**Hand-over after the customer visit: remote control robot puppy**

The customer is a consumer toy brand that has its goods made under contract. It wants a robot puppy for children from six up, as a gift at the cheaper end of its range, so cost matters at every step. It expects 200,000 a year.

What the puppy must do:
- Drive and turn on smooth indoor floors, at 0.1 m/s or more.
- Lie down, sit up, stand, do push-ups and a handstand, dance to music and answer claps. Lying to standing may take 3 s.
- Have eyes that light up, a voice, and ears that a child can turn and that stay put.
- Obey the brand's own infrared handset (38 kHz), which is supplied separately.

Limits:
- Standing: at most 200 mm long, 125 mm wide and 200 mm high.
- At most 500 g.
- Supply of 3.7 V, rechargeable, as in the brand's other toys. 40 minutes of play per charge; full again within 4 hours from a USB-C lead. It must not move while charging.

Children will force the legs, push the puppy along the floor and drop it. Forcing a leg or pushing it along must not break the drive. Nothing may come off at a pull of 90 N. It has to pass EN 71 and EN IEC 62115: the battery is reached only with a tool, and the fastener stays with its cover. The brand wants a clean look, with no screw heads on the outer sides of the legs or on the face.

We are a plastics moulder with hand assembly benches. The toolroom accepts side slides in only a few moulds. Pieces from any moulding lot must go together without fitting or adjustment, because the benches have screwdrivers and simple presses, and no welding.

## Design

**1. What the tricks ask of the legs**

I size for the limit of 500 g, or 4.9 N. The head puts about 60% of that on the front legs. With 68 mm from shoulder to floor and the leg level, rising from the belly asks the front pair for at most 0.6 x 4.9 N x 0.068 m = 0.20 N m. Lying to standing turns the front legs 88.5° and the rear legs 96.5°. One after the other within 3 s, that is 62°/s.

**2. Two shafts move four legs**

No trick needs a left leg to move without its right one. Each pair therefore shares a cross shaft, 67 mm apart, and the legs are rigid. Four separate legs would need 0.10 N m each, but also four motors, clutches and position sensors instead of two. Powered knees would add more again.

The front legs swing from 42° back to 120° forward, the rear ones from 35° forward to 100° back. For the handstand the front legs draw back until the puppy tips onto its chest, then push it up onto tyres and muzzle. Except while it tips, it has three or more points on the floor, so it needs no balance control.

**3. It rolls on its front paws**

Each front leg holds its own small motor and a driven wheel; the rear paws have free rollers. Motors in the trunk would need a drive through the swinging shoulder. Here only two wires cross it.

- Speed: 140 rpm on an 18.5 mm tyre gives 0.136 m/s.
- Torque: 1 mN m x 50 x 31% = 0.015 N m per wheel.
- Turning: the rollers carry about 2 N and slide sideways at a friction of 0.25. That is 0.5 N some 70 mm behind the tyres, or 0.5 N per tyre over the 69 mm track: 0.005 N m.

The rollers are hard acetal so that they slide; rubber would grip.

**4. A pose that costs no current**

A plain spur train can be driven backwards, so the motor would have to hold every pose from the cell. I use a single-start worm and a 20-tooth wheel, then three stages of 3:1, 540:1 in all. The worm holds. The price is an efficiency of about 29%.

- Torque: 1.6 mN m x 540 x 29% = 0.25 N m, against 0.20 needed.
- Speed: 6,800 rpm / 540 = 12.6 rpm, or 75°/s.
- With one stage fewer, the torque would be only about 0.08 N m.

Modules rise from 0.5 to 0.8 toward the output. At 0.4 N m the last mesh carries 0.4 / 0.012 = 33 N. Over 6 mm of face, with a form factor of 0.3, that is 23 MPa. Module 0.5 with the same teeth would see 59 MPa, too near the strength of acetal or nylon.

**5. A forced leg must slip**

A worm cannot give way. A child's 20 N at the paw is 1.4 N m, which puts about 81 MPa on the last teeth. So the output gear turns free on the shaft, and a spring presses a toothed ring into it. The spring gives 11.9 N/mm x 4.7 mm = 56 N. With 36° teeth and grease, the clutch holds 0.3 N m and rides out at 0.36 to 0.4. That lies above the motor's rated torque and below its stall of 0.6.

The wheels need the same care. With 30 N on one tyre and a grip of 0.8, pushing the puppy along gives 0.22 N m and 79 MPa on the wheel gear. Six sprung fingers in the wheel click over in the gear's flutes at about 0.05 N m, an estimate, which keeps these teeth near 18 MPa. The pinion that drives the idler meshes over only 2.15 mm and sees about 25 MPa.

**6. Legs from any lot fit any shaft**

The shafts are 4 mm steel hexagon. One corner is milled off at each end, so hubs and position sensor go on one way only. The weakest section is the 3.2 mm clip groove: 0.4 N m gives 62 MPa in torsion. The acetal hubs run in moulded bores; these loads need no ball bearings.

Two dogs locate each leg on its hub. One wedges in a round hole, the other in a slot 0.35 mm longer, so spacing errors between lots do no harm. The leg screws enter from the inner side.

Twisting one leg against its partner bypasses the clutch: with the dogs 8.9 mm apart, a child's 1.4 N m puts 1.4 / 0.0089 = 157 N on each, or 30 MPa in shear on 2.6 mm of ABS, which yields at about 25. The hexagon's corners press on the acetal at about 1,400 N mm / 20 mm³ = 70 MPa, and at the hub's inner end only 0.7 mm of wall stands behind them. The clip groove sees 62 x 1.4 / 0.4 = 217 MPa, which leaves drawn steel little reserve. Dogs, hubs and shaft must be made strong enough for 1.4 N m before the design is released for tooling. To be worked out are a joint that takes the load nearer the hub's rim, the hub's wall and material, and the size of the hexagon; a thicker one also changes clutch, bush, clips and position sensor. The model doesn't have this change yet: it still shows the weaker dogs, hubs and shaft.

**7. What is moulded, and where slides are spent**

At this volume almost everything is injection moulded.

- Shells are ABS: 2 mm walls in the trunk, 2.2 in the head, 1.6 in the legs, with draft along the pull.
- Gears alternate between acetal and nylon, so that unlike plastics run together. The worm is acetal.
- The tail is TPU, because it sticks out and gets grabbed. The tyres are rubber.
- One gear case half serves twice, turned round.
- Slides go to the gear case, the tail and the worm. The ear holes lie askew to every pull, so they are drilled in a jig.

The shafts are cut from drawn hexagon bar, then turned, milled and zinc-plated.

**8. Power, senses and wires**

A 500 mAh pouch cell lies in the belly, behind a door with a hook and one captive screw. A change-over switch connects the cell either to the drives or to the charger, so the puppy cannot run while charging. The knob is sunk in the chest, on which the puppy lands.

Motors, cell, switch, sensors, speaker and infrared receiver are bought. The controller cuts a stalled leg or wheel after 0.5 s. Six wires run through the neck, with a loop that lets the back and head be lifted 60 mm while still plugged in. Each front motor's plug passes a window in the leg, and its lead lies in a slot of the hub, with slack for the whole swing.

**Making and assembly**

1. Press worms on motors. Grease the clutch, and load each shaft with gear, clutch, spring and bush between two clips.
2. Fill one case half with pins, gears, its own motor and both shafts; grease; screw on the other half, which holds the second motor. Add the position sensors.
3. Build the wheel drives and paws. Lay them in the inner leg shells, screw on the hubs, close the outer shells, and press the legs on the shafts.
4. Build face and skull, and close them over the neck. Screw the tail to the back shell from inside, then the neck, through the collar.
5. Fit the door's insert, the switch and the charging socket into the belly shell. Screw in the gearbox, then the main board onto the gearbox; plug in the leads; close the back from below.
6. Fit cell and door last, then run every trick.

For service, the door gives the cell and four belly screws open the trunk.

**Check against the brief**

- Size standing: met. About 178 mm long, 179 mm to the crown (about 195 with the ears turned right up) and at most 112 mm wide, against limits of 200, 200 and 125.
- Mass: met by estimate, 420 of 500 g.
- Floor speed: met, 0.136 m/s against 0.1.
- Turning: met by calculation, 0.005 of 0.015 N m per wheel.
- Lying to standing: met, 2.5 of 3 s.
- Supply of 3.7 V: met, one lithium-ion cell.
- Play time: not shown. 500 mAh / 0.75 A = 40 minutes takes the whole rated charge and leaves nothing for ageing; the mean current is to be tested. It needs a larger cell or a lower mean current.
- Charging: 500 / 180 = 2.8 h plus the taper, about 3.5 h; to be tested.
- No movement while charging; battery behind a tool, with a captive screw: met.
- No screw heads on the legs' outer sides or the face: met.
- Pushing along, and forcing a pair of legs: met by calculation for the teeth; life, and the wheel motors' leads when a leg is forced past its swing, to be tested. The leads have slack only for the swing, and the model has no end stop for the legs yet: one must be added, or more slack.
- One leg forced against its partner: not met, as the clutch doesn't protect it and the dogs would give way; to be tested once the joint is stronger.
- Lying down, sitting up, push-ups, dance, handstand, eyes, sound, claps, handset, ear friction, drops, 90 N pull, EN 71 and EN IEC 62115: to be tested.
- Slides in few moulds: met, three moulds.
- Pieces from any lot going together without fitting: to be tested.
- Screwdrivers and simple presses, no welding: met for the main joints; the microphone is glued, and boards and leads must be bought ready soldered.
- 200,000 a year: mould cavities and bench hours are still to be worked out.
- Cost: not costed; parts, moulds and handwork must be priced before release.

**Trade-offs I accept**

- A clutch that runs dry lets go only at about 0.5 N m.
- The tyres stand 1.25 mm below the soles and the rollers 1.1 mm, so a rug will stop it.
- The wheels have no speed sensors, so it may drift off a straight line.
- When both leg motors start on a low cell, the supply dips to about 2.6 V. The controller needs only 1.7 V and runs on, but the eyes dim. The infrared receiver needs 2.5 V, so its supply during the dip must be worked out, and buffered if it falls short.
- 61 thread-forming screws per puppy are much handwork.

design.py (build123d, millimetres) builds the pieces and their assembly, and ends with product, the parts list, where each made piece names the folder of its shop programs. Its other words: bodies: what moves as one, the first standing still; joins: how the copies of a body hold; joints: a tree, each at 0 in the pose drawn; stops: copies that meet at the end of a range; couples: gears, screws, belts and cables; cables: drawn only; order: each copy with the way it comes from, and how far; show: about six seconds of the product at work; yearly: how many are made in a year; spec: the ratings, loads, sizes and flows of such a product; drives: what moves each axis. Part 1 of 3:

FILE: design.py
import functools
import math
from bisect import bisect_left
from collections import namedtuple
from itertools import accumulate

from build123d import *


# ---------------------------------------------------------------- axes
# The trunk's frame lies on the shoulder axis: x forward, y to the left, z up.
AXLE_Z = 25                      # shoulder and hip axes above the belly
SPAN = 67                        # shoulders to hips
AXLES = (0, -SPAN)
TRACK = 69
FRONT_POSE, REAR_POSE = 95, 95   # legs forward and back, from standing
FRONT_SWING = (-42, 120)         # back, to tip onto the chest for the handstand; forward, to come down from it
REAR_SWING = (-35, 100)          # forward, in the dance; back, to let the rump down
STANDING = (6.5, -1.5)           # the soles clear the floor by over 5 degrees of leg angle each way; the legs' play is 1.5

# ---------------------------------------------------------------- moulding and screws
DRAFT, HOLE_DRAFT = 1, 0.6
SKIN_DRAFT = 1.5
SHUT_OFF_DRAFT = 4               # where the mould's halves shut on each other along the pull
GAP = 0.1
LEAD_IN = 0.3
Screw = namedtuple("Screw", "d length head high pilot boss floor")
SMALL = Screw(2, 6, 3.8, 1.66, 1.5, 4.2, 1.6)       # thread-forming pan heads
SHORT = Screw(2, 5, 3.8, 1.66, 1.5, 4.2, 0.9)
LARGE = Screw(2.6, 8, 4.9, 2.16, 1.9, 5.2, 2)
CAPTIVE = Screw(2.5, 6, 5, 2.1, 3.5, 7, 1.6)        # M2.5 with a waisted shank, in a brass insert
TIP_ROOM = 0.5                   # the least room under a screw's tip
SPIGOT = 0.8                     # a post stands this deep in the screw tube that faces it

# ---------------------------------------------------------------- skins
# A skin is a B-spline through control rows (x, y0, y1, z0, z1, height of the widest line),
# with the fullness of its sections above and below: 2 is an ellipse, 4 nearly square.
Skin = namedtuple("Skin", "rows full closed steps")


def centred(*rows):
    return tuple((x, -half, half, *rest) for x, half, *rest in rows)


TRUNK = Skin(centred((-95.5, 22, -8, 14, 0), (-83.5, 26, -23, 35, 0), (-64, 25.5, -26.5, 39, 0),
                     (-42, 25, -26.5, 32, 0), (-20, 25, -26.5, 31.5, 0), (2, 25.5, -26.5, 33.5, 0),
                     (21, 26, -20, 35, 0), (32.5, 12.5, -3, 19, 0)), (3.1, 3.7), (True, True), 37)
HEAD_SEAM = 9
HEAD_RIM = (HEAD_SEAM, 36, 36, 111, 66.5)
FACE = Skin(centred(HEAD_RIM, (18, 35.5, 36.5, 110.5, 66.5), (29, 32.5, 37.5, 104.5, 66),
                    (39, 30, 42, 88.5, 66), (50, 24, 46, 85, 67), (60, 18, 52, 80.5, 68),
                    (65.5, 6, 59.5, 77.5, 67.5)), (2.3, 2.8), (False, True), 21)
SKULL = Skin(centred((-29.5, 7.5, 68, 88.5, 77), (-24, 21, 51, 97, 74), (-13, 30, 39.5, 106.5, 69),
                     (0, 35.5, 36.5, 110.5, 66.5), HEAD_RIM), (2.3, 2.8), (True, False), 16)
# A leg's frame: x down the leg, y toward the toes, z outward from the seam.
FRONT_LEG = Skin(((-18, -8, 8.5, -5.5, 6, 0), (-8, -17, 20, -6, 15, 0), (6, -16, 17.5, -6, 14, 0),
                  (22, -14, 12, -6, 12.5, 0), (36, -12, 12, -6, 11, 0), (49, -10, 12, -6, 9, 0)),
                 (2.3, 3.2), (True, False), 21)
FRONT_CUFF = Skin(((24, -8, 8, -3.5, 8, 0), (28, -12, 12, -10.5, 12.5, 0), (37, -14, 17, -12, 14.5, 0),
                   (46, -14.5, 19, -12, 15, 0), (49, -13, 17, -11.5, 13.5, 0)), (2.6, 2.6), (False, False), 13)
REAR_LEG = Skin(((-16.5, -7, 5.5, -5.5, 6, 0), (-9, -18, 16, -6, 11.5, 0), (6, -16, 17.5, -6, 12.5, 0),
                 (20, -13.5, 15.5, -6, 12.5, 0), (32, -19.5, 10.5, -6, 11, 0), (44, -29, 1, -7.5, 11, 0),
                 (55.5, -26, -5, -7, 9.5, 0)), (2.5, 3.1), (True, False), 25)
REAR_CUFF = Skin(((31.5, -14, -1, -3.5, 7.5, 0), (33, -21, 2, -10.5, 14.5, 0), (42, -27, 4, -12.5, 15, 0),
                  (52.5, -30, 4.5, -12, 14, 0), (55.5, -28, 2.5, -10.5, 12.5, 0)), (2.7, 2.8), (False, False), 13)

# ---------------------------------------------------------------- trunk
TRUNK_WALL = 2
LIP, LIP_HIGH = 0.95, 1.2
FLANK = 26.5                     # faces of the joint rings
RING = ((5, FLANK), (17.6, 26.2), (19, 25.7), (19.8, 24.7), (20.6, 23.2), (21.6, 21.8), (21.8, 14))
RING_ROOM = ((5, 24.7), (16.5, 23.9), (19.6, 20.6), (19.8, 10))
TRUNK_SCREWS = [(x, y) for x in (22, -87.5) for y in (12, -12)]
RUMP_PLAY = 0.5                  # round the rear screws: the front posts locate the shells
TRUNK_JOINT_Z = 8                # where posts and screw tubes meet
NECK, NECK_WALL, NECK_Z = (9, 12.5), 1.8, (34.4, 40.2, 42)            # half axes; foot, flange and top
NECK_FLANGE, NECK_SCREWS, NECK_SLOT = 2.4, 8.4, (2.5, 5)
TAIL_X, TAIL_SEAT = -78, 30.2
TAIL_ROOT, TAIL_FLAT, TAIL_FLOOR = 5.4, (4, 2), 1.5                   # radius; its flat, from the middle and high
TAIL = ((TAIL_X, TAIL_SEAT, TAIL_ROOT, 0), (-78, 33.5, TAIL_ROOT, 4), (-78.3, 37, 5.2, 8), (-81.5, 39.5, 3.9, 38), (-87, 43.3, 4, 55),
        (-95, 46.6, 4.1, 80), (-102, 46.4, 4.4, 100), (-106.5, 45.2, 4.7, 108))             # x, z, radius, lean
COLLAR = ((0, 34, -21, 27.5), (18, 33.5, -20.5, 26), (34, 32, -19.5, 23.5), (52, 29.5, -15, 18))  # z, front, back, half width
COLLAR_EDGE = ((36, 6.5), (15, 20), (-24, 32))                          # lower edge, seen from the side
COLLAR_WALL = 2
MIDDLE = -SPAN / 2
BAY, BAY_ROOF, BAY_WALL = (19.5, 13.2), -14.6, 1.5                    # half sizes
DOOR, DOOR_R, DOOR_T = (29.5, 14.6), 5, 1.6
DOOR_SCREW_X, DOOR_CUP, DOOR_CUP_HIGH = MIDDLE + 25, 7.8, 4
DOOR_HOOK = (2.5, 5, 1.5)                                             # reach, half width, thickness
WAIST, DOOR_WASHER, INSERT_LONG = (1.8, 2.4), (5, 0.5, 1.9), 4
CELL, CELL_Y, CELL_PAD = (35, 20, 8), -3, (28, 16, 1.2)               # 802035 pouch cell
CELL_PLUG, CELL_PLUG_Y = (16, 4.6, 7.6), 10.75
LEAD_NOTCH_X, LEAD_NOTCH = MIDDLE - 14, (8.4, 5.5, 4.8)               # wide, into the roof, down the wall: it passes a JST XH plug
SWITCH_X, SOCKET_X, PANEL_Z = 15, -80, -14.5
PANEL_HOLES, PANEL_FLANGE = 15, 0.6
SWITCH_THROW, KNOB, KNOB_LONG = 3, 2.9, 5
KNOB_RECESS = (7, 10, 2)                                              # the knob lies inside the chest, on which the dog lands
USB_C, USB_C_PLUG = (3.3, 9, 6.5), (7, 13)                            # shell of a USB-C socket; room for its 6.5 x 12.35 plug

# ---------------------------------------------------------------- head
HEAD_WALL = 2.2
HEAD_SCREWS = [(s * y, z) for y, z in ((12, 105.8), (28.2, 53.5)) for s in (1, -1)]
CROWN_STEP = 0.45
CROWN = ((22, 0), (20.5, 9), (16, 15), (9, 16.6), (-6, 16.4), (-20, 14.5), (-32, 11))   # half outlines, from above
CROWN_TOP = ((19, 0), (18, 7), (14.5, 11.5), (9, 13), (-6, 12.8), (-20, 11.5), (-32, 9))
CROWN_OVAL = ((5.5, 0), (4, 5), (-2, 7.6), (-12, 8), (-22, 7.6), (-32, 6))
CROWN_END, OVAL_END = 69, 94
NAPE_GROOVES, NAPE_GROOVE = ((91, 7.5), (85, 12), (79, 12.5), (73, 12)), (1.8, 0.3)    # z, half length; width, depth
VISOR_FOOT = ((0, 86.5), (13, 85.5), (22, 82.5), (28.5, 78), (32, 76.5), (40, 76.5))    # y, z
VISOR_BROW = ((29, 108), (26.5, 103.5), (24, 99.5), (21, 94), (20.5, 87.5), (23, 81.5), (27, 78), (33, 75.5))  # x, z
VISOR_PLAN = ((45.5, 0), (45, 7.5), (43, 15), (40.5, 22), (38, 26.5), (33, 32), (15, 40))    # x, y
VISOR_DEEP, VISOR_PROUD = 1.1, 0.3
VISOR_SCREW = (28.5, 0, 95)
EYE_AT, EYE, EYE_TILT = (16.2, 93), (8, 6.9), -30                      # as seen from ahead
EYE_FLANGE, EYE_BACK, EYE_WELL = 0.7, 21.5, (6.2, 8.4)                # for a 5 mm LED
EYE_CUP_WALL = 1.2
EYE_GATE_AT, EYE_GATE_ROOM = (21.9, 24.3, 92.2), 2.6                  # a flute in the cup passes the lens's gate
NOSE_AT, NOSE, NOSE_TILT = (58.5, 0, 81), (3.8, 10, 7.4), 49
NOSE_SCREW = (52, 0, 80)
LIP_GROOVE = (0.9, 0.4, 62, 75)  # width, depth, from, to
WINDOW, WINDOW_Z = (7, 4.2), 111.4
WINDOW_FOOT = (5.6, 107.1, 108.3)                                     # half width, from, to
RECEIVER, RECEIVER_LENS, RECEIVER_Z = (5, 2.8, 7.2), (2, 4.7), 104.5  # TSOP382; its lens: radius, off the board
MIC_Z, MIC_PORT_Z, MIC_PORT, MIC_SEAT, MIC = 97.8, 99.2, 1.5, -12, (6, 2.7)
SPEAKER, SPEAKER_AT, SPEAKER_POSTS = (27, 2.2, 14, 5), (-17.5, 0, 70), 16.6
SPEAKER_SLOTS, SPEAKER_SLOT = (66.5, 63.5, 60.5), (7, 1.3)
HEAD_BOARD_X, HEAD_BOARD_HOLES = 18.5, ((25, 73), (-25, 73))
HEAD_BOARD = ((28.5, 68), (28.5, 80), (20, 97), (3.2, 106.2))         # half outline
BOARD_T = 1.6
EAR_AT, EAR_YAW, EAR_PITCH, EAR_POSE = (-5, 33.5, 86), 18, 20, 10
EAR = ((17.5, 0), (12.5, 14.3), (0, 19), (-18, 15), (-36, 9), (-43, 0))         # half outline about the pivot
EAR_PANEL = ((8.5, 0), (7.3, 6.8), (4.5, 10.2), (-2, 10.9), (-16, 8), (-28, 3.9), (-31, 0))
EAR_HIGH, EAR_ROUND, EAR_BACK, EAR_WALL = 5.5, 5.2, 2.2, 1.6
PANEL_SEAT, PANEL_T = 4.5, 1.4
EAR_SCREWS, EAR_JOINT_Z = (-25, -11), 0.4
EAR_HOLE, EAR_SEAT, EAR_PAD, EAR_SHOULDER = 6.2, -2.9, -5.6, 14
EAR_PEG, EAR_RING, EAR_WASHER = (6, -6.8), 1.5, (3.2, 9, 0.8)

# ---------------------------------------------------------------- legs and paws
LEG_WALL, LEG_SEAM = 1.6, 33
PAW_Z = TRACK / 2 - LEG_SEAM
FRONT_ANKLE, REAR_ANKLE = 48.5, 55
FRONT_SCREWS = ((9.5, 9.5), (9.5, -9.5), (42, -9.4))
REAR_SCREWS = ((46, -11), (23, -8))
Paw = namedtuple("Paw", "outline top sole round screws")              # half outline: toe, valley, toe, valley, heel
FRONT_PAW = Paw(((26, 0), (21.5, 7), (17.5, 14.6), (6.5, 14.4), (-14.5, 0)), 48.7, 65.4, 4.6, ((-2.5, 9), (15.5, -9)))
REAR_PAW = Paw(((13.5, 0), (10.2, 6.5), (5.5, 14.8), (-5, 14.6), (-14, 14.8), (-19, 9.3), (-24, 8.7), (-26.4, 5), (-26.8, 0)),
               55.2, 70.8, 4.8, ((-3.5, 8.5), (-3.5, -8.5)))
PAW_WALL = 1.6
SOLE_PLATE, SOLE_PLATE_HIGH = (-6.5, 20, 9), 1.6
TOE_PLATE, TOE_PLATE_HIGH = (-2.2, 10.2, 6.2), 1
TYRE_SLOT, GEAR_POCKET = 8.8, 5.5                                     # half lengths
PAW_NECK, PAW_NECK_Y, PAW_LUG = (7, 5.5), -12, (3.5, 1.8)
ROLLER, ROLLER_AT, ROLLER_PIN = (9.4, 10), (68.2, 4), 18
ROLLER_DISH = (6.4, 0.5)         # across, deep: it sinks the gate's vestige
REAR_FLAT = (28, -5.6)           # on the rear legs' inner side: radius about the hip, and level
HUB_D, HUB_FROM, HUB_TO, HUB_FLANGE = 14, 18.1, 32.5, (17, 22.6, 24.1)
HUB_HOLE, HUB_HOLES_R, HUB_CAP = 2.6, 4.6, 2.6
HUB_HOLE_PLAY = 0.35             # one dog's hole is a slot, so much longer toward the other
HUB_DOGS, HUB_CORES, HUB_CORE = (75, -75), (25, -25, 128, -128), 2.2  # angles from the leg; the dogs enter no other holes
HUB_SLOT, PLUG_WINDOW = (3.3, 2.4), (3, 6.5, 4.6)                     # for the wheel motor's lead, and for its plug

# ---------------------------------------------------------------- drives, all
Gear = namedtuple("Gear", "module teeth shift z0 z1")                 # z0 to z1 along its pin
PRESSURE_ANGLE, BACKLASH, ADDENDUM = 20, 0.16, 0.9                    # in modules
PIN_D, PIN_BORE, END_PLAY = 2, 2.12, 0.25
GATE_WELL_R, GATE_WELL = 2.9, (1.6, 0.5)                              # off the axis; across, deep
GATE_TRACK = 0.3                 # the wheel drive's floors are relieved so deep where the gates run round
WORM_PITCH_D, WORM_LENGTH, WORM_FROM, WORM_REACH = 6, 8, 2, 7.2       # from the motor's face
MOTOR_Z = 7.55
FIRST = (Gear(0.5, 20, 0, 6, 9), Gear(0.5, 10, 0.3, 1.2, 6))          # wheel and pinion
SECOND = (Gear(0.5, 30, -0.3, 2.2, 5.2), Gear(0.6, 10, 0.3, -2.6, 2.2))
THIRD = (Gear(0.6, 30, -0.3, -2.2, 1.4), Gear(0.8, 10, 0.3, -9.3, -2.2))
OUTPUT = Gear(0.8, 30, -0.3, -8.9, -2.9)
IDLER = Gear(0.5, 22, -0.3, -7.2, -4.2)
WHEEL_GEAR = Gear(0.5, 25, 0.3, -7.2, -3.5)
Motor = namedtuple("Motor", "d flats length nose tail tail_long")
BIG_MOTOR, SMALL_MOTOR = Motor(20, 15, 25, 6, 10, 2), Motor(15.5, 12, 18.6, 6, 5, 1.2)  # sizes 130 and 030
MOTOR_SHAFT, MOTOR_NOSE = 9.5, 1.6
MOTOR_GRIP, MOTOR_RIBS, TAB_WINDOW = 0.04, (8, 20), (5, 10.8)         # crush ribs, from the can's tail; the window passes a JST PH plug
# The gear case's frame lies midway between the axles: x forward, y up, z along the shafts.
CASE_WALL, CASE_ROOM, CASE_CLEAR = 1.4, 9.6, 0.6
OUTPUT_AT, FIRST_AT, THIRD_ANGLE = (SPAN / 2, 0), (19, 7), 75
CASE_SCREWS = ((18, -9.4), (48.6, 8.2))
CASE_FOOT, CASE_FOOT_T = (26, -9, 16), 2
BOARD_POST, MAIN_BOARD = (-11, 15, 13.5), (30, 38)
GEAR_PIN = 22
HEX, SHAFT_HALF, SHAFT_CHAMFER = 4, 26.5, 0.3
MASTER_FLAT, FLAT_FROM = 1.7, 12.5    # one corner is milled off each end, toward the paws: hubs and potentiometer go on one way only
JOURNAL, JOURNAL_END = 8, 12
CLIP = (3.2, 7, 0.6)             # DIN 6799: groove, outside, thickness
# The clutch: torque = spring / (1 / (5.1 tan(flank + atan mu)) - mu / 3.85), with the keys' friction; the spring gives 56 N seated, 64 N lifted.
# Greased (mu 0.12 to 0.15) it holds 0.3 N m and rides out at 0.36 to 0.4; run dry (0.2) at 0.5, still under the motor's stall.
CLUTCH_D, CLUTCH_Z = 12.2, (-5.9, 0.1)
DOGS, DOG, DOG_R = 6, (0.8, 0.8, 36), (4.5, 5.7)                      # dog: height, tip, flank angle
SLEEVE_D, SLEEVE_END, SLEEVE_GRIP = 6.8, -5.4, 8                      # the ring slides on the bush's keyed sleeve
KEYS, KEY_W, KEY_R, KEY_PLAY = 3, 1.8, 4.2, 0.05
SPRING_D, SPRING_WIRE, SPRING_COILS, SPRING_Z, SPRING_FREE = 12, 1.3, 2, (CLUTCH_Z[1], 8.2), 12.8
POT_D, POT_Z, POT_TAB = 15, (12.8, 17.8), 8    # PT-15 potentiometer
# The wheel drive lies in the front leg's frame, on the paw's middle plane.
WHEEL_AT, WHEEL_FIRST_AT = (59, 4), (42.5, 7)
TYRE_D, RIM_D, TYRE_W, TYRE_KEYS, TYRE_KEY = 18.2, 14.2, 7, 6, 1.4    # the tyre as moulded; stretched over the rim it is 18.5 across
TYRE_LARGEST = 19                # on the rim, with the rubber's scatter: the case and the idler's hub leave room for it
RIM_WALL, RIM_WEB, WHEEL_HUB, HUBS_MEET, IDLER_HUB = 1.4, 1.3, 4.4, -2.4, 3.8
# The wheel's ratchet: six fingers lie slack in the gear's flutes, and click over at about 0.05 N m when the dog is pushed along.
FLUTES, FLUTE_R, FLUTE_FLOOR = 18, (4.2, 4.6), -5.1
FLUTE_DRAFT = 5                  # the flutes open toward their mouth, so that the fingers bear at their tips and bend over their whole length
FINGERS, FINGER, FINGER_R = 6, (0.8, 2), 3.2                          # thickness, width; the radius of its back
FINGER_CREST, FINGER_ROOT = 4.5, 0.4                                  # the land on its ridge, from the axis; the radius in which it meets the web
DRIVE_WALL, DRIVE_ROOM, DRIVE_END, DRIVE_FRAME = 1.3, (-7.5, 4), 63.8, 4.8
DRIVE_SCREWS, DRIVE_PEG_X, DRIVE_PEG, DRIVE_PEG_END = ((55.5, -8.4), (55.5, 16.4)), 11, 4.2, 10.3
DRIVE_PIN, AXLE_PEG_END, HUB_END, MOTOR_TABS = 18, 12.3, 3.8, 4

# ---------------------------------------------------------------- sockets on the boards
# No two sockets of a board take the same plug, but for those of the wheel motors, which lie at their own flanks.
Series = namedtuple("Series", "name amps pitch ends across high mated wall")
XH = Series("JST XH", 3, 2.5, 2.45, (-3.4, 2.35), 7, 9.8, 0.8)
PH = Series("JST PH", 2, 2, 1.95, (-2.8, 1.7), 6, 8, 0.5)
PICO = Series("Molex PicoBlade", 1, 1.25, 1.5, (-1.15, 2.05), 4.2, 5.7, 0.4)
SOCKET_FLOOR = 0.6
Socket = namedtuple("Socket", "x y series poles angle")               # pin 1 lies at the low end, before it is turned
MAIN_SOCKETS = {"cell": Socket(-10.6, 5.6, XH, 2, 270), "switch": Socket(-10.6, -4.6, XH, 3, 270),
                "charger": Socket(-9.6, 15.4, PICO, 5, 0), "head": Socket(12.8, 0, PICO, 6, 90),
                "shoulder pot": Socket(-1.5, 15.4, PICO, 3, 0), "hip pot": Socket(-4, -15.4, PICO, 4, 180),
                "shoulder": Socket(3.5, -10.4, PH, 2, 180), "hip": Socket(3.5, 10.4, PH, 3, 0),
                "right wheel": Socket(4.9, -15.4, PICO, 2, 180), "left wheel": Socket(4.9, 15.4, PICO, 2, 0)}
HEAD_SOCKETS = {"main": Socket(0, 72, PICO, 6, 180), "speaker": Socket(-10.25, 72, PICO, 2, 0), "microphone": Socket(15, 72, PICO, 3, 0)}


# ================================================================ features
def tan(degrees):
    return math.tan(math.radians(degrees))


def box(x, y, z):
    """A block between pairs of coordinates."""
    low, high = zip(*map(sorted, (x, y, z)))
    return Solid.make_box(*(b - a for a, b in zip(low, high)), Plane(low))


def both(half, middle=0):
    return middle - half, middle + half


def drafted(x, y, z, axis, draft=DRAFT, corner=0):
    """A block that has its sizes at the first coordinate on that axis, and grows by the draft toward the second."""
    spans, k = (x, y, z), "XYZ".index(axis)
    across, up = spans[(k + 1) % 3], spans[(k + 2) % 3]
    ends = []
    for at, grow in zip(spans[k], (0, abs(spans[k][1] - spans[k][0]) * tan(draft))):
        origin = [at if i == k else sum(span) / 2 for i, span in enumerate(spans)]
        plane = Plane(origin, [i == (k + 1) % 3 for i in range(3)], [i == k for i in range(3)])
        wire = Wire.make_rect(abs(across[1] - across[0]) + 2 * grow, abs(up[1] - up[0]) + 2 * grow)
        ends.append(plane * (wire.fillet_2d(corner + grow, wire.vertices()) if corner else wire))
    return Solid.make_loft(ends, ruled=True)


def turned(profile, at=Plane.XY):
    """The polygon of (radius, height) revolved about the plane's normal."""
    face = Face(Wire.make_polygon([(r, 0, z) for r, z in profile]))
    return at * Solid.revolve(face, 360, Axis.Z).rotate(Axis.Z, -100)


def pin(at, d, z0, z1, draft=DRAFT, lead=0):
    """Round, d across at z0 and growing by the draft toward z1; lead breaks the edge at z0."""
    step, end = math.copysign(lead, z1 - z0), d / 2 + abs(z1 - z0) * tan(draft)
    start = [(d / 2 - lead, z0), (d / 2, z0 + step)] if lead else [(d / 2, z0)]
    return turned([(0, z0), *start, (end, z1), (0, z1)], at)


def bore(at, d, z0, z1, lead=LEAD_IN, draft=0):
    """A hole, d across at its end z1, with a lead-in at its mouth z0."""
    step, r = math.copysign(1, z1 - z0), d / 2 + (abs(z1 - z0) - lead) * tan(draft)
    mouth = [(r + lead, z0 - step * GAP), (r + lead, z0), (r, z0 + step * lead)]
    return turned([(0, z0 - step * GAP), *mouth, (d / 2, z1), (0, z1)], at)


def pilot(at, screw, depth=None):
    """The hole that a screw cuts its thread in. The plane lies on its mouth and looks toward the screw's head."""
    return bore(at, screw.pilot, 0, -(depth or screw.length - screw.floor + 0.8), 0.2, HOLE_DRAFT)


def top_rounded(solid, radius):
    """The solid with the edges of its top face rounded."""
    return solid.fillet(radius, solid.faces().sort_by(Axis.Z)[-1].edges())


def spot(x, y, z=0, way=(0, 0, 1)):
    return Plane((x, y, z), z_dir=way)


def post(at, screw, length, depth=None):
    return pin(at, screw.boss, 0, -length, lead=0.2) - pilot(at, screw, depth)


def tube(at, screw, length, spigot=SPIGOT):
    """The sunk seat of a screw's head, which takes the end of the post."""
    return pin(at, screw.head + 2.4, -spigot, length)


def tube_hole(at, screw, length, spigot=SPIGOT, play=0.2):
    tools = [pin(at, screw.head + 0.4, screw.floor, length), pin(at, screw.d + play, -GAP, screw.floor + GAP, 0)]
    return tools + [pin(at, screw.boss + GAP, 0, -spigot - GAP, 3)] * bool(spigot)


def blend(rows, t):
    """The row at t, 0 to 1, on the cubic B-spline of these control rows."""
    spans = len(rows) - 3
    knots = [min(max(k - 3, 0), spans) for k in range(len(rows) + 4)]
    i = min(int(t * spans), spans - 1)
    near = list(rows[i:i + 4])
    for level in (1, 2, 3):
        for j in range(3, level - 1, -1):
            share = (t * spans - knots[i + j]) / (knots[i + j + 4 - level] - knots[i + j])
            near[j] = [a + (b - a) * share for a, b in zip(near[j - 1], near[j])]
    return near[3]


def inset_rows(skin, wall):
    """The skin's control rows, moved in by the wall, with a small flat at each closed end."""
    def tip(row):
        return (row[0], *both(1, (row[1] + row[2]) / 2), *both(0.6, row[5]), row[5])

    rows = [tip(skin.rows[0])] * skin.closed[0] + list(skin.rows) + [tip(skin.rows[-1])] * skin.closed[1]
    moved, last = [], len(skin.rows) - 1
    for k, row in enumerate(skin.rows):
        at = k + skin.closed[0]
        a, b = rows[max(at - 1, 0)], rows[min(at + 1, len(rows) - 1)]
        slopes = [math.atan2((b[i] - a[i]) * (-1) ** i, b[0] - a[0]) for i in range(1, 5)]
        shift = {0: skin.closed[0], last: -skin.closed[1]}.get(k, sum(map(math.sin, slopes)) / 4)
        sizes = [row[i] - (-1) ** i * wall * (1 - shift * math.sin(s)) / math.cos(s) for i, s in enumerate(slopes, 1)]
        moved.append((row[0] + wall * shift, *sizes, row[5]))
    return [tip(moved[0])] * skin.closed[0] + moved + [tip(moved[-1])] * skin.closed[1]


def even_rows(control, count):
    """Rows at even steps along the skin, so that the loft through them doesn't bulge."""
    fine = [blend(control, k / 400) for k in range(401)]
    run = [0, *accumulate(math.hypot(b[0] - a[0], max(abs(q - p) for p, q in zip(a[1:5], b[1:5]))) for a, b in zip(fine, fine[1:]))]
    return [fine[min(bisect_left(run, run[-1] * k / (count - 1)), 400)] for k in range(count)]


def section(row, full, side, past):
    """Two superellipse arcs across x; with a side, one of them, leaning in by the draft, and closed by straight lines that far past the seam."""
    x, y0, y1, z0, z1, mid = row
    y, half, edges = (y0 + y1) / 2, (y1 - y0) / 2, []
    for way, high, power in ((1, z1 - mid, full[0]), (-1, z0 - mid, full[1])):
        if side == -way:
            continue
        lean = min(abs(side * high) * tan(SKIN_DRAFT), half / 4)
        points = []
        for k in range(15):
            c, s = math.cos(k * math.pi / 14), abs(math.sin(k * math.pi / 14))
            r = (abs(c) ** power + s ** power) ** (-1 / power)
            points.append(Vector(x, y + (half - lean * r * s) * r * c, mid + high * r * s))
        ends = [Vector(0, -lean, s * high) * (math.pi / 14) for s in (1, -1)]
        edges.append(Edge.make_spline(points, ends, parameters=list(range(15)), scale=False))
    if not side:
        return Wire(edges)
    corners = [(x, y0, mid), *[(x, y, mid - side * past) for y in (y0, y1)], (x, y1, mid)]
    return Wire(edges + [Edge.make_line(a, b) for a, b in zip(corners, corners[1:])])


@functools.cache
def body(skin, wall=0, side=0):
    """The solid inside the skin, or that far inside it. Side 1 or -1 gives the half above or below the seam.
    With a wall it runs past the seam and past open ends, so that a shell is the one less the other."""
    rows = even_rows(inset_rows(skin, wall), skin.steps)
    if wall and side:    # the half ends where the wall leaves it no height
        rows = [row for row in rows if side * row[4 if side > 0 else 3] > 0]
    for closed, end, near in zip(skin.closed, (0, -1), (1, -2)):
        if wall and not closed:
            beyond = [a + (a - b) * 0.8 for a, b in zip(rows[end], rows[near])]
            beyond[1:] = rows[end][1:]
            rows = rows + [beyond] if end else [beyond] + rows
    if wall or not side:
        return Solid.make_loft([section(row, skin.full, side, 2) for row in rows])
    half = Solid.make_loft([section((*row[:5], -0.2 * side), skin.full, side, 1) for row in rows])
    return (half - box(both(200), both(200), (0, -5 * side))).solid()


def mirrored(half):
    """A closed outline from its half, which starts and ends on the first axis."""
    return list(half) + [(a, -b) for a, b in half[-2:0:-1]]


def outline(half, z, inset=0, lobed=False):
    """The wire of a symmetric outline at height z: one spline, or arcs from valley to valley."""
    length, middle = (half[0][0] - half[-1][0]) / 2, (half[0][0] + half[-1][0]) / 2
    width = max(b for _, b in half)
    points = [Vector(middle + (a - middle) * (1 - inset / length), b * (1 - inset / width), z) for a, b in mirrored(half)]
    if lobed:
        return Wire([Edge.make_three_point_arc(points[k - 1], points[k], points[k + 1]) for k in range(0, len(points), 2)])
    steps, plain = [0], mirrored(half)
    for a, b in zip(plain, plain[1:] + plain[:1]):
        steps.append(steps[-1] + math.dist(a, b))
    return Wire([Edge.make_spline(points, periodic=True, parameters=steps)])


def pillow(half, high, edge, inset=0, lobed=False):
    """The outline on z = 0, rounded over to a flat at that height, which is smaller by edge all round."""
    turns = [math.radians(a) for a in range(6, 87, 10)]
    rise = [(math.sin(t) - math.sin(turns[0])) / (math.sin(turns[-1]) - math.sin(turns[0])) for t in turns]
    run = [(math.cos(turns[0]) - math.cos(t)) / (math.cos(turns[0]) - math.cos(turns[-1])) for t in turns]
    return Solid.make_loft([outline(half, high * up, inset + edge * out, lobed) for up, out in zip(rise, run)])


def plate(half, z0, z1, inset=0, draft=DRAFT, lobed=False):
    """The outline at z0, growing by the draft toward z1."""
    far = inset - abs(z1 - z0) * tan(draft)
    return Solid.make_loft([outline(half, z0, inset, lobed), outline(half, z1, far, lobed)], ruled=True)


def oval(at, axes, z0, z1, draft=DRAFT, grow=0):
    """An ellipse at z0, growing by the draft toward z1."""
    ends = [(z0, grow), (z1, grow + abs(z1 - z0) * tan(draft))]
    wires = [Wire([Edge.make_ellipse(axes[0] + g, axes[1] + g, Plane.XY.offset(z))]) for z, g in ends]
    return at * Solid.make_loft(wires, ruled=True)


def prism(curve, corners, way):
    """A spline, closed by straight lines through the corners, and extruded."""
    ring = [curve[-1], *corners, curve[0]]
    wire = Wire([Edge.make_spline([Vector(*p) for p in curve]), *(Edge.make_line(a, b) for a, b in zip(ring, ring[1:]))])
    return Solid.extrude(Face(wire), way)


def fused(solids):
    return solids[0].fuse(*solids[1:]) if len(solids) > 1 else solids[0]


def clipped(solids, room):
    """Bosses and ribs, cut off inside the wall that they stand on."""
    return [part for solid in solids for part in (solid & room).solids()]


def seam_plug(skin, inset, z0, z1):
    """The outline of the seam, that far inside the skin, from z0 to z1."""
    control = inset_rows(skin, inset)
    rows = even_rows(control, 31)
    half = [(rows[-1][0], 0), *((row[0], row[2]) for row in rows[-2:0:-1]), (rows[0][0], 0)]
    return Solid.extrude(Face(outline(half, z0)), (0, 0, z1 - z0))


# ================================================================ trunk
def flank(x, side):
    return Plane((x, 0, 0), (0, 0, 1), (0, side, 0))


def joint_ring(x, side, profile=RING):
    face = [(r, 0, z) for r, z in profile]
    middle = Edge.make_spline(face[1:-1]) if len(face) > 4 else Edge.make_line(*face[1:-1])
    rest = [face[-2], face[-1], (0, 0, face[-1][2]), (0, 0, face[0][2]), face[0], face[1]]
    wire = Wire([middle, *(Edge.make_line(a, b) for a, b in zip(rest, rest[1:]))])
    return flank(x, side) * Solid.revolve(Face(wire), 360, Axis.Z).rotate(Axis.Z, 30)


def rings(profile=RING):
    return [joint_ring(x, side, profile) for x in AXLES for side in (1, -1)]


def above(z):
    return box(both(200), both(200), (z, 200))


def below(z):
    return box(both(200), both(200), (z, -200))


def at_rings(half):
    """The lip stops at the joint rings."""
    return [box(both(half, x), (side * 19.5, side * 30), both(5)) for x in AXLES for side in (1, -1)]


def hub_bores():
    return [bore(flank(x, side), HUB_D + 0.3, FLANK - GAP, 20) for x in AXLES for side in (1, -1)]


def trunk_seats():
    return [spot(x, y, TRUNK_JOINT_Z, (0, 0, -1)) for x, y in TRUNK_SCREWS]


def tie_ribs(z0, z1):
    return [drafted((x + math.copysign(2, x), x + math.copysign(14, x)), both(0.5, y), (z0, z1), "Z", HOLE_DRAFT) for x, y in TRUNK_SCREWS]


def neck_seats():
    return [spot(HEAD_SEAM, y, NECK_Z[0], (0, 0, -1)) for y in both(NECK_SCREWS)]


def neck_slot(grow=0):
    return drafted(both(NECK_SLOT[0] + grow, HEAD_SEAM), both(NECK_SLOT[1] + grow), (NECK_Z[0] + 2, 28), "Z", corner=1)


def make_neck():
    at, (foot, flange, top) = spot(HEAD_SEAM, 0), NECK_Z
    with BuildPart() as neck:
        add([oval(at, NECK, foot, flange), oval(at, NECK, top, flange, grow=NECK_FLANGE)])
        add(oval(at, NECK, foot, top + 1, grow=-NECK_WALL), mode=Mode.SUBTRACT)
        add([pin(seat, LARGE.boss, foot - top, 0) for seat in neck_seats()])
        add([pilot(seat, LARGE, 8) for seat in neck_seats()], mode=Mode.SUBTRACT)
    return neck.part


def tail_seat():
    return spot(TAIL_X, 0, TAIL_SEAT, (0, 0, -1))


def tail_flat(play=0):    # it keeps the tail from turning
    start = TAIL_X + TAIL_FLAT[0] + play
    return drafted((start, start + 3), both(TAIL_ROOT), (TAIL_SEAT + TAIL_FLAT[1] - play, TAIL_SEAT - 1), "Z", HOLE_DRAFT)


def make_back_shell():
    neck, tail, pad = spot(HEAD_SEAM, 0), spot(TAIL_X, 0), NECK_Z[0]
    with BuildPart() as shell:
        add(body(TRUNK, 0, 1))
        add([ring - below(0) for ring in rings()])
        add(oval(neck, NECK, pad, 30, grow=0.3))    # the neck's pad and spigot
        add(drafted(both(NECK[0] - NECK_WALL - 1, HEAD_SEAM), both(3), (pad + 1, pad - 1), "Z", 10, 2))
        add(seam_plug(TRUNK, TRUNK_WALL - LIP - GAP, -1, LIP_HIGH + 0.2) - at_rings(20.4), mode=Mode.SUBTRACT)
        add(body(TRUNK, TRUNK_WALL, 1), mode=Mode.SUBTRACT)
        add(rings(RING_ROOM) + hub_bores(), mode=Mode.SUBTRACT)
        add([neck_slot(), *(tool for at in neck_seats() for tool in tube_hole(at, LARGE, 8, 0))], mode=Mode.SUBTRACT)
        fittings = [post(at, LARGE, 25, 13) for at in trunk_seats()] + tie_ribs(TRUNK_JOINT_Z + 2, 35)
        fittings.append(pin(tail, 2 * TAIL_ROOT + 2.8, TAIL_SEAT - TAIL_FLOOR, 40))
        add(clipped(fittings, body(TRUNK, TRUNK_WALL / 2, 1)))
        add([pin(tail, 2 * TAIL_ROOT + GAP, TAIL_SEAT, 40) - tail_flat(0.05), bore(tail_seat(), LARGE.d + 0.2, 0, 3)], mode=Mode.SUBTRACT)
    return shell.part


def door_seat():
    return spot(DOOR_SCREW_X, 0, DOOR_CUP_HIGH - AXLE_Z, (0, 0, -1))


def insert_seat():
    return door_seat().offset(-DOOR_WASHER[1] - 2 * GAP)


def door_hook():    # it lies on the belly's floor behind the door
    reach, half, thick = DOOR_HOOK
    return drafted(both(reach, MIDDLE - DOOR[0]), both(half), both(thick / 2, DOOR_T + thick / 2 - AXLE_Z), "Z", -DRAFT)


def hook_window():    # the hook slides forward in it as the door comes off, and its gate has room
    reach, half, _ = DOOR_HOOK
    return drafted((MIDDLE - DOOR[0] - reach - 0.8, MIDDLE - DOOR[0] + 2 * reach + 0.7), both(half + 0.3), (DOOR_T - AXLE_Z - 0.05, -19), "Z")


def panel_seats():
    return [spot(x, y, PANEL_Z) for x in (SWITCH_X, SOCKET_X) for y in both(PANEL_HOLES / 2)]


def foot_seats():
    return [spot(MIDDLE + side * CASE_FOOT[0], -side * CASE_FOOT[2], CASE_FOOT[1]) for side in (1, -1)]


def bay(grow, top, bottom):
    room = drafted(both(BAY[0] + grow, MIDDLE), both(BAY[1] + grow), (top, bottom), "Z", corner=1 + grow)
    return top_rounded(room, BAY_WALL / 2 + grow)


def door_plate(grow, top, bottom):
    return drafted(both(DOOR[0] + grow, MIDDLE), both(DOOR[1] + grow), (top, bottom), "Z", corner=DOOR_R + grow)


def make_belly_shell():
    floor, ledge = -AXLE_Z, DOOR_T - AXLE_Z
    chest, rump = trunk_seats()[:2], trunk_seats()[2:]
    with BuildPart() as shell:
        add(body(TRUNK, 0, -1))
        add([ring - above(0) for ring in rings()])
        add(below(floor), mode=Mode.SUBTRACT)
        add(seam_plug(TRUNK, TRUNK_WALL - LIP, -0.5, LIP_HIGH) - at_rings(20.6))
        add(body(TRUNK, TRUNK_WALL, -1) - below(floor + TRUNK_WALL), mode=Mode.SUBTRACT)
        add(rings(RING_ROOM) + hub_bores(), mode=Mode.SUBTRACT)
        # screw tubes, gear case feet, and bosses for the switch and the charging socket
        inside = fused([body(TRUNK, TRUNK_WALL / 2, -1), box((-92, 27), both(17), (1, 12))]) - below(floor + 1)
        fittings = [tube(at, LARGE, 35) for at in chest] + [tube(at, LARGE, 35, 0) for at in rump] + tie_ribs(-1, -30)
        fittings += [post(at, LARGE, 20, 12) for at in foot_seats()]
        fittings += [pin(at, SHORT.boss, 0, -12, lead=0.2) for at in panel_seats()] + [plug_recess(BAY_WALL), knob_recess(BAY_WALL)]
        add(clipped(fittings + [door_plate(BAY_WALL, ledge + BAY_WALL, floor)], inside))
        # the cell's bay, with the door's ledge and the boss for its insert
        seat, deep = door_seat(), INSERT_LONG + 0.8
        add(bay(BAY_WALL, BAY_ROOF + BAY_WALL, ledge))
        fillet(shell.edges(Select.NEW), BAY_WALL / 2)
        add([pin(seat, DOOR_CUP + 3, -BAY_WALL, DOOR_CUP_HIGH - 1), pin(insert_seat(), CAPTIVE.boss, -deep - 1.2, 0)])
        add(drafted((DOOR_SCREW_X, MIDDLE + BAY[0] + 1), both(2.8), (BAY_ROOF, ledge + BAY_WALL), "Z"))
        add([bay(0, BAY_ROOF, floor - 1), door_plate(0.15, ledge, floor - 1), hook_window()], mode=Mode.SUBTRACT)
        add([pin(seat, DOOR_CUP + 0.3, 0, 5), pin(insert_seat(), DOOR_WASHER[0] + 0.3, 0, 1),
             bore(insert_seat(), CAPTIVE.pilot - 0.06, 0, -deep, 0.2, HOLE_DRAFT)], mode=Mode.SUBTRACT)
        divider = CELL_Y + CELL[1] / 2 + 0.2
        add(drafted(both(8.5, MIDDLE), (divider, divider + 1), (ledge + 0.3, BAY_ROOF + GAP), "Z", HOLE_DRAFT))
        add([drafted(both(0.6, x), both(BAY[1]), (-12.7, BAY_ROOF + 1), "Z") for x in both(7.5, MIDDLE)])
        add(lead_notch(), mode=Mode.SUBTRACT)
        add([tool for at in chest for tool in tube_hole(at, LARGE, 36)], mode=Mode.SUBTRACT)
        add([tool for at in rump for tool in tube_hole(at, LARGE, 36, 0, RUMP_PLAY)], mode=Mode.SUBTRACT)
        add([pilot(at, SHORT, SHORT.length - PANEL_FLANGE + TIP_ROOM) for at in panel_seats()], mode=Mode.SUBTRACT)
        add([*panel_slots(), plug_recess(), knob_recess()], mode=Mode.SUBTRACT)
    return shell.part


def panel_slots(grow=0):    # for the switch's knob and the USB-C socket
    through = (PANEL_Z - 0.5, -AXLE_Z - 2)
    return [drafted(both(KNOB / 2 + 0.3 + grow, SWITCH_X), both((KNOB + SWITCH_THROW) / 2 + 0.3 + grow), through, "Z"),
            drafted(both(USB_C[0] / 2 + 0.15 + grow, SOCKET_X), both(USB_C[1] / 2 + 0.15 + grow), through, "Z", corner=1.5)]


def plug_recess(grow=0):    # a flat for the charging plug, level with the socket's mouth
    sides = both(USB_C_PLUG[0] / 2 + grow, SOCKET_X), both(USB_C_PLUG[1] / 2 + grow)
    return drafted(*sides, (PANEL_Z - USB_C[2] + grow, -AXLE_Z - 2), "Z", corner=2 + grow)


def knob_recess(grow=0):
    length, width, under = KNOB_RECESS
    return drafted(both(length / 2 + grow, SWITCH_X), both(width / 2 + grow), (PANEL_Z - under + grow, -AXLE_Z - 2), "Z", corner=2 + grow)


def lead_notch():
    wide, into, down = LEAD_NOTCH
    return drafted(both(wide / 2, LEAD_NOTCH_X), (BAY[1] - into, BAY[1] + 3), (BAY_ROOF - down, -12), "Z", 3)


def make_battery_door():
    with BuildPart() as door:
        add([door_plate(0, DOOR_T - AXLE_Z, -AXLE_Z), door_hook()])
        add(pin(door_seat(), DOOR_CUP, 0, DOOR_CUP_HIGH - 1, lead=LEAD_IN))
        add(tube_hole(door_seat(), CAPTIVE, 5, 0), mode=Mode.SUBTRACT)
    return door.part


def collar_cone(inset):
    rings_ = []
    for k in range(7):
        z, front, back, half = blend(COLLAR, k / 6)
        z += bool(inset) * (k - 3) / 3
        plan = ((front, 0), (front - 4, 0.58 * half), (front - 11, 0.89 * half), (front - 21, half),
                (back + 15, 0.83 * half), (back + 4, 0.45 * half), (back, 0))
        rings_.append(outline(plan, z, inset))
    return Solid.make_loft(rings_)


def under_collar(lift=0, reach=50):
    (x0, z0), _, (x1, z1) = COLLAR_EDGE
    arc = Edge.make_three_point_arc(*((x, -reach, z + lift) for x, z in COLLAR_EDGE))
    rest = [(x, -reach, z + lift) for x, z in ((x1, z1), (-reach, z1), (-reach, -reach), (reach, -reach), (reach, z0), (x0, z0))]
    return Solid.extrude(Face(Wire([arc, *(Edge.make_line(a, b) for a, b in zip(rest, rest[1:]))])), (0, 2 * reach, 0))


def head_halves(wall):
    return [body(FACE, wall) & ahead(HEAD_SEAM), body(SKULL, wall) & behind(HEAD_SEAM)]


def make_collar():
    with BuildPart() as collar:
        add(collar_cone(0))
        add([collar_cone(COLLAR_WALL), under_collar()], mode=Mode.SUBTRACT)
        add(body(TRUNK, -GAP, 1), mode=Mode.SUBTRACT)
        for half in head_halves(-GAP):
            add(half, mode=Mode.SUBTRACT)
    return collar.part


def make_tail():
    rows, rounds = [blend(TAIL, k / 16) for k in range(17)], []
    x, z, radius, lean = rows[-1]
    for a in (18, 36, 54, 70, 84):    # the tip is a ball
        on, across = polar(radius, 90 - a)
        rows.append((*polar(on, 90 + lean, (x, z)), across, lean))
    with BuildPart() as tail:
        for x, z, radius, lean in rows:
            across = Plane((x, 0, z), (0, 1, 0), (0, 0, 1)).rotated((0, -lean, 0))
            rounds.append(Wire.make_circle(radius, Plane(across.origin, across.y_dir, across.z_dir)))
        add(Solid.make_loft(rounds))
        add([tail_flat(), pilot(tail_seat(), LARGE, LARGE.length - TAIL_FLOOR + TIP_ROOM)], mode=Mode.SUBTRACT)
    return tail.part


# ================================================================ head
def ahead(x):
    return box((x, 200), both(200), both(200))


def behind(x):
    return box((x, -200), both(200), both(200))


def rearward(x, y, z):
    """A plane that looks toward the back of the head."""
    return Plane((x, y, z), (0, 1, 0), (-1, 0, 0))


def head_seats():
    return [rearward(HEAD_SEAM, y, z) for y, z in HEAD_SCREWS]


def head_board_seats():
    return [rearward(HEAD_BOARD_X, y, z) for y, z in HEAD_BOARD_HOLES]


def speaker_seats():
    return [Plane((SPEAKER_AT[0] + SPEAKER[3], y, SPEAKER_AT[2]), (0, 1, 0), (1, 0, 0)) for y in both(SPEAKER_POSTS)]


def crown_patch(half, bottom):
    curve = [(x, -y, bottom) for x, y in half[:0:-1]] + [(x, y, bottom) for x, y in half]
    return prism(curve, [], (0, 0, 60))


def crown(skin, half_space):
    """The two shallow steps that run over the top of the head."""
    return [(crown_patch(half, CROWN_END + k) & half_space) & body(skin, -k * CROWN_STEP) for k, half in ((1, CROWN), (2, CROWN_TOP))]


def visor_zone(inset=0):
    """All that lies above the visor's lower edge and ahead of its brow."""
    fall = 50 * tan(DRAFT)
    foot = [(15, y, z + inset + fall / 2) for y, z in [*((-y, z) for y, z in VISOR_FOOT[:0:-1]), *VISOR_FOOT]]
    brow = [(x + inset, -45, z) for x, z in VISOR_BROW]
    return (prism(foot, [(15, 40, 120), (15, -40, 120)], (50, 0, -fall))
            & prism(brow, [(60, -45, 70), (60, -45, 110)], (0, 90, 0)))


def eye(side):
    return Plane((0, side * EYE_AT[0], EYE_AT[1]), (0, side, tan(EYE_TILT)), (1, 0, 0))


def eye_prism(side, grow):
    """It narrows toward the front by the draft."""
    return oval(eye(side), EYE, 46, 12, DRAFT, grow - 0.2)


def eye_cup(side, wall=0):
    """The room for a lens, which the visor holds down on its floor."""
    return oval(eye(side), EYE, EYE_BACK - 0.03 - wall, 48, HOLE_DRAFT, EYE_FLANGE + 0.3 + wall)


def head_lip(skin, inset, x0, x1):
    """The seam's outline at the temples, where the halves overlap."""
    rim = inset_rows(skin, inset)[-1 if skin is SKULL else 0]
    plug = Solid.extrude(Face(section((x0, *rim[1:]), skin.full, 0, 0)), (x1 - x0, 0, 0))
    return plug & box(both(50), both(50), (60 + inset, 100 - inset))


def neck_seat(way):
    """Pads inside the head, on which the neck's flange bears."""
    reach = (HEAD_SEAM, HEAD_SEAM + way * 18)
    return [drafted(reach, (side * (NECK[1] - 2), side * (NECK[1] + NECK_FLANGE + 1)), (34, NECK_Z[1] - 2 * GAP), "X", HOLE_DRAFT) for side in (1, -1)]


def neck_hole():
    return oval(spot(HEAD_SEAM, 0), NECK, 30, NECK_Z[2] + 2, 0, 1.5 * GAP)


def cheek_ribs(x0, x1):
    return [drafted((x0, x1), (y + math.copysign(1.8, y), y + math.copysign(9, y)), both(0.5, z), "X", HOLE_DRAFT) for y, z in HEAD_SCREWS[2:]]


def cup(at, length):
    """A sunk seat in the face, in which the boss of the visor or the nose is screwed."""
    return pin(at, SMALL.boss + 2.3, SMALL.floor, -length)


def cup_hole(at, length):
    return [pin(at, SMALL.boss + GAP, 0, -length), pin(at, SMALL.d + 0.2, -GAP, 2, 0)]


def window_slot():
    reach = (HEAD_SEAM + WINDOW[0] + GAP, HEAD_SEAM - 1)
    return [drafted(reach, both(WINDOW[1] + 0.05), (104, 115), "X"),
            drafted(reach, both(WINDOW_FOOT[0] + GAP), (WINDOW_FOOT[1] - 0.05, WINDOW_FOOT[2] + 0.05), "X"),
            drafted((HEAD_BOARD_X + 0.5, HEAD_SEAM + 1), both(WINDOW[1] - 0.1), (103, HEAD_BOARD[-1][1] + 0.3), "X")]    # for the head board


def make_face_shell():
    with BuildPart() as shell:
        add(body(FACE))
        for step in crown(FACE, ahead(HEAD_SEAM)):
            add(step)
        add(head_lip(FACE, HEAD_WALL - LIP, HEAD_SEAM, HEAD_SEAM - LIP_HIGH))
        add(visor_zone() - body(FACE, VISOR_DEEP), mode=Mode.SUBTRACT)
        add(box((60, 70), both(LIP_GROOVE[0] / 2), LIP_GROOVE[2:]) - body(FACE, LIP_GROOVE[1]), mode=Mode.SUBTRACT)
        add(body(FACE, HEAD_WALL), mode=Mode.SUBTRACT)
        fittings = [post(at, SMALL, 32) for at in head_seats() + head_board_seats()] + cheek_ribs(HEAD_SEAM + 1, 40)
        fittings += [drafted((HEAD_BOARD_X + 1, 50), (y + math.copysign(1.8, y), y + math.copysign(12, y)), both(0.5, z), "X", HOLE_DRAFT)
                     for y, z in HEAD_BOARD_HOLES]
        fittings += [cup(rearward(*VISOR_SCREW), 12), cup(rearward(*NOSE_SCREW), 12), *neck_seat(1)]
        fittings += [eye_cup(side, EYE_CUP_WALL) for side in (1, -1)]
        fittings.append(drafted((HEAD_SEAM, HEAD_SEAM + 16), both(WINDOW_FOOT[0] + 1.3), (WINDOW_FOOT[1] - 1.2, 115), "X"))
        add(clipped(fittings, body(FACE, 1.65)))
        add([*cup_hole(rearward(*VISOR_SCREW), 14), *cup_hole(rearward(*NOSE_SCREW), 14)], mode=Mode.SUBTRACT)
        add([pilot(at, SMALL) for at in head_seats()], mode=Mode.SUBTRACT)
        x, y, z = EYE_GATE_AT
        for side in (1, -1):
            add([eye_cup(side), pin(eye(side), EYE_WELL[0] + 0.2, HEAD_BOARD_X, EYE_BACK + 1, 0)], mode=Mode.SUBTRACT)
            add(pin(spot(x, side * y, z, (1, 0, 0)), EYE_GATE_ROOM, 0, 12), mode=Mode.SUBTRACT)
        add([neck_hole(), *window_slot()], mode=Mode.SUBTRACT)
    return shell.part


def ear_axis(side):
    """The ear's pivot: z out of the temple, x up."""
    yaw, pitch = math.radians(EAR_YAW), math.radians(EAR_PITCH)
    out = Vector(-math.sin(yaw) * math.cos(pitch), side * math.cos(yaw) * math.cos(pitch), math.sin(pitch))
    return Plane((EAR_AT[0], side * EAR_AT[1], EAR_AT[2]), Vector(0, 0, 1) - out * out.Z, out)

def speaker_slots():
    return [drafted((-20, -34), both(SPEAKER_SLOT[0]), both(SPEAKER_SLOT[1] / 2, z), "X", corner=0.6) for z in SPEAKER_SLOTS]


def skull_moulding():
    speaker, mic = rearward(*SPEAKER_AT), rearward(MIC_SEAT, 0, MIC_Z)
    with BuildPart() as shell:
        add(body(SKULL))
        for step in crown(SKULL, behind(HEAD_SEAM)):
            add(step)
        add(crown_patch(CROWN_OVAL, OVAL_END) - body(SKULL, -0.2), mode=Mode.SUBTRACT)
        wide, deep = NAPE_GROOVE
        add([drafted((-20, -35), both(half), both(wide / 2, z), "X", corner=0.8) - body(SKULL, deep) for z, half in NAPE_GROOVES], mode=Mode.SUBTRACT)
        add([pin(ear_axis(side), 30, EAR_SEAT, 5, 0) for side in (1, -1)], mode=Mode.SUBTRACT)
        add(head_lip(SKULL, HEAD_WALL - LIP - GAP, HEAD_SEAM + 1, HEAD_SEAM - LIP_HIGH - 0.2), mode=Mode.SUBTRACT)
        add(body(SKULL, HEAD_WALL), mode=Mode.SUBTRACT)
        ring = pin(speaker, SPEAKER[0] + 2.8, -2, 16) - [pin(speaker, SPEAKER[0] + GAP, 0, -3), pin(speaker, SPEAKER[0] - 2.4, 17, -1)]
        add(clipped([ring], body(SKULL, HEAD_WALL / 2)))
        fillet(shell.edges(Select.NEW), HEAD_WALL / 2)
        fittings = [tube(at, SMALL, 30, 0) for at in head_seats()] + cheek_ribs(HEAD_SEAM - 1, -15) + neck_seat(-1)
        fittings += [pin(ear_axis(side), EAR_WASHER[1] + 1, EAR_PAD, EAR_PAD + 2, 76) for side in (1, -1)]
        fittings += [post(at, SMALL, 16) for at in speaker_seats()]
        fittings.append(pin(mic, MIC[0] + 2.4, -MIC[1], 16) - [bore(mic, MIC[0] + GAP, -MIC[1], 0), pin(mic, MIC[0] - 1.8, 17, -1)])
        add(clipped(fittings, body(SKULL, HEAD_WALL / 2)))
        add([tool for at in head_seats() for tool in tube_hole(at, SMALL, 34, 0)], mode=Mode.SUBTRACT)
        add([pilot(at, SMALL) for at in speaker_seats()], mode=Mode.SUBTRACT)
        add([neck_hole(), pin(rearward(MIC_SEAT, 0, MIC_PORT_Z), MIC_PORT, 3, 14, 0), *speaker_slots()], mode=Mode.SUBTRACT)
    return shell.part


def make_skull_shell():
    with BuildPart() as shell:
        add(skull_moulding())
        add([bore(ear_axis(side), EAR_HOLE, EAR_SEAT, EAR_PAD - 1) for side in (1, -1)], mode=Mode.SUBTRACT)
    return shell.part


def make_visor():
    seat = rearward(*VISOR_SCREW)
    with BuildPart() as visor:
        add(visor_zone(GAP) & body(FACE, -VISOR_PROUD))
        add(crown_patch(VISOR_PLAN, 60), mode=Mode.INTERSECT)    # a land in place of a feather edge
        add(body(FACE, VISOR_DEEP - 0.03), mode=Mode.SUBTRACT)
        add(clipped([post(seat, SMALL, 14)], body(FACE, 0.4)))
        add([eye_prism(side, 0.05) for side in (1, -1)], mode=Mode.SUBTRACT)
    return visor.part


def eye_lens(side):
    with BuildPart() as lens:
        add(eye_prism(side, 0) & body(FACE, -VISOR_PROUD))
        add(eye_prism(side, EYE_FLANGE) & body(FACE, VISOR_DEEP))    # flange
        add([body(FACE, HEAD_WALL + 0.6), behind(EYE_BACK)], mode=Mode.SUBTRACT)
        well = pin(eye(side), EYE_WELL[1], EYE_BACK, 45) - pin(eye(side), EYE_WELL[0], HEAD_BOARD_X, 46, -DRAFT)
        add(clipped([well], body(FACE, 1.65)))                       # light well round the LED
    return lens.part


def make_left_eye():
    return eye_lens(1)


def make_right_eye():
    return eye_lens(-1)


def make_nose():
    tilted = Plane(NOSE_AT, (0, 1, 0), (1, 0, tan(NOSE_TILT)))
    with BuildPart() as nose:
        for degrees in (-60, -45, -30, -15, 0, 15, 30, 45, 58, 70, 79, 87):
            s, c = math.sin(math.radians(degrees)), math.cos(math.radians(degrees))
            with BuildSketch(tilted.offset(NOSE[0] * s)):
                Ellipse(NOSE[1] * c, NOSE[2] * c)
        loft()
        add(body(FACE, -0.05), mode=Mode.SUBTRACT)
        add(clipped([post(rearward(*NOSE_SCREW), SMALL, 14)], body(FACE, -1)))
    return nose.part


def make_forehead_window():
    """Solid and frosted: it leads a handset's light, from the horizon up, to the receiver's lens, which stands in its groove."""
    length, half = WINDOW
    with BuildPart() as window:
        add(drafted((HEAD_SEAM + 0.05, HEAD_SEAM + length), both(half), (WINDOW_FOOT[2], WINDOW_Z + 1), "Z", -DRAFT))
        split(bisect_by=Plane((HEAD_SEAM, 0, WINDOW_Z), z_dir=(tan(5), 0, 1)), keep=Keep.BOTTOM)
        add(box((HEAD_SEAM + 0.05, HEAD_SEAM + length), both(WINDOW_FOOT[0]), WINDOW_FOOT[1:]))
        add(pin(rearward(HEAD_BOARD_X, 0, RECEIVER_Z + RECEIVER[1] / 2), 2 * RECEIVER_LENS[0] + 0.6, 0, 12, 0), mode=Mode.SUBTRACT)
    return window.part


def make_speaker_clamp():
    with BuildPart() as clamp:
        with BuildSketch():
            SlotCenterToCenter(2 * SPEAKER_POSTS, 6)
            Circle(SPEAKER[2] / 2 - 1)
            with Locations(*((x, 0) for x in both(SPEAKER_POSTS))):
                Circle(SMALL.d / 2 + GAP, mode=Mode.SUBTRACT)
        extrude(amount=SMALL.floor)
    return clamp.part


# ================================================================ ears: z along the pivot, the tip toward -x
def ear_seats():
    return [spot(x, 0, EAR_JOINT_Z, (0, 0, -1)) for x in EAR_SCREWS]


def make_ear():
    with BuildPart() as ear:
        add(pillow(EAR, EAR_HIGH, EAR_ROUND))
        room = pillow(EAR, EAR_HIGH - 2.2 + 0.3, EAR_ROUND - EAR_WALL, EAR_WALL).moved(Pos(0, 0, -0.3))
        add([room, plate(EAR_PANEL, PANEL_SEAT, EAR_HIGH + 1, -GAP)], mode=Mode.SUBTRACT)
        add([pin(spot(x, 0), SHORT.boss + 0.3, 2, 5, 0) for x in EAR_SCREWS], mode=Mode.SUBTRACT)
    return ear.part


def make_ear_panel():
    with BuildPart() as panel:
        add(pillow(EAR_PANEL, PANEL_T, 0.7).moved(Pos(0, 0, PANEL_SEAT)))
        add([pin(at, SHORT.boss, 0, EAR_JOINT_Z - PANEL_SEAT - GAP, lead=0.2) for at in ear_seats()])
        add([pilot(at, SHORT, SHORT.length - SHORT.floor + TIP_ROOM) for at in ear_seats()], mode=Mode.SUBTRACT)
    return panel.part


def make_ear_back():
    with BuildPart() as back:
        add(pillow(EAR, -EAR_BACK, 1.6))
        add(plate(EAR, 0, 0.6, EAR_WALL + 0.45, -3) - plate(EAR, -1, 1, EAR_WALL + 1.5))    # locating rim
        add([pin(Plane.XY, EAR_PEG[0] - 0.05, EAR_PEG[1], -1, HOLE_DRAFT, LEAD_IN), pin(Plane.XY, LARGE.boss, 2.3, -1)])
        add(pin(Plane.XY, EAR_SHOULDER, EAR_SEAT + 0.05, -1))    # takes a pull at the ear's tip
        add([tube(at, SHORT, 2, 0) for at in ear_seats()])
        add(pilot(spot(0, 0, EAR_PEG[1], (0, 0, -1)), LARGE, 8), mode=Mode.SUBTRACT)
        add([tool for at in ear_seats() for tool in tube_hole(at, SHORT, 4, 0)], mode=Mode.SUBTRACT)
    return back.part


# ================================================================ legs: side 1 is the outer shell, -1 the inner
def leg_seats(screws):
    return [spot(x, y, 0, (0, 0, -1)) for x, y in screws]


def leg_room(skins, side, wall=LEG_WALL / 2):
    return fused([body(skin, wall, side) for skin in skins])


def past_ankle(x, side, draft=DRAFT):
    """All beyond the ankle, whose face leans by the draft."""
    return drafted((x, x + 30), both(60), (0, side * 30), "Z", draft).fuse(box((x, x + 30), both(60), (0, -side * 30)))
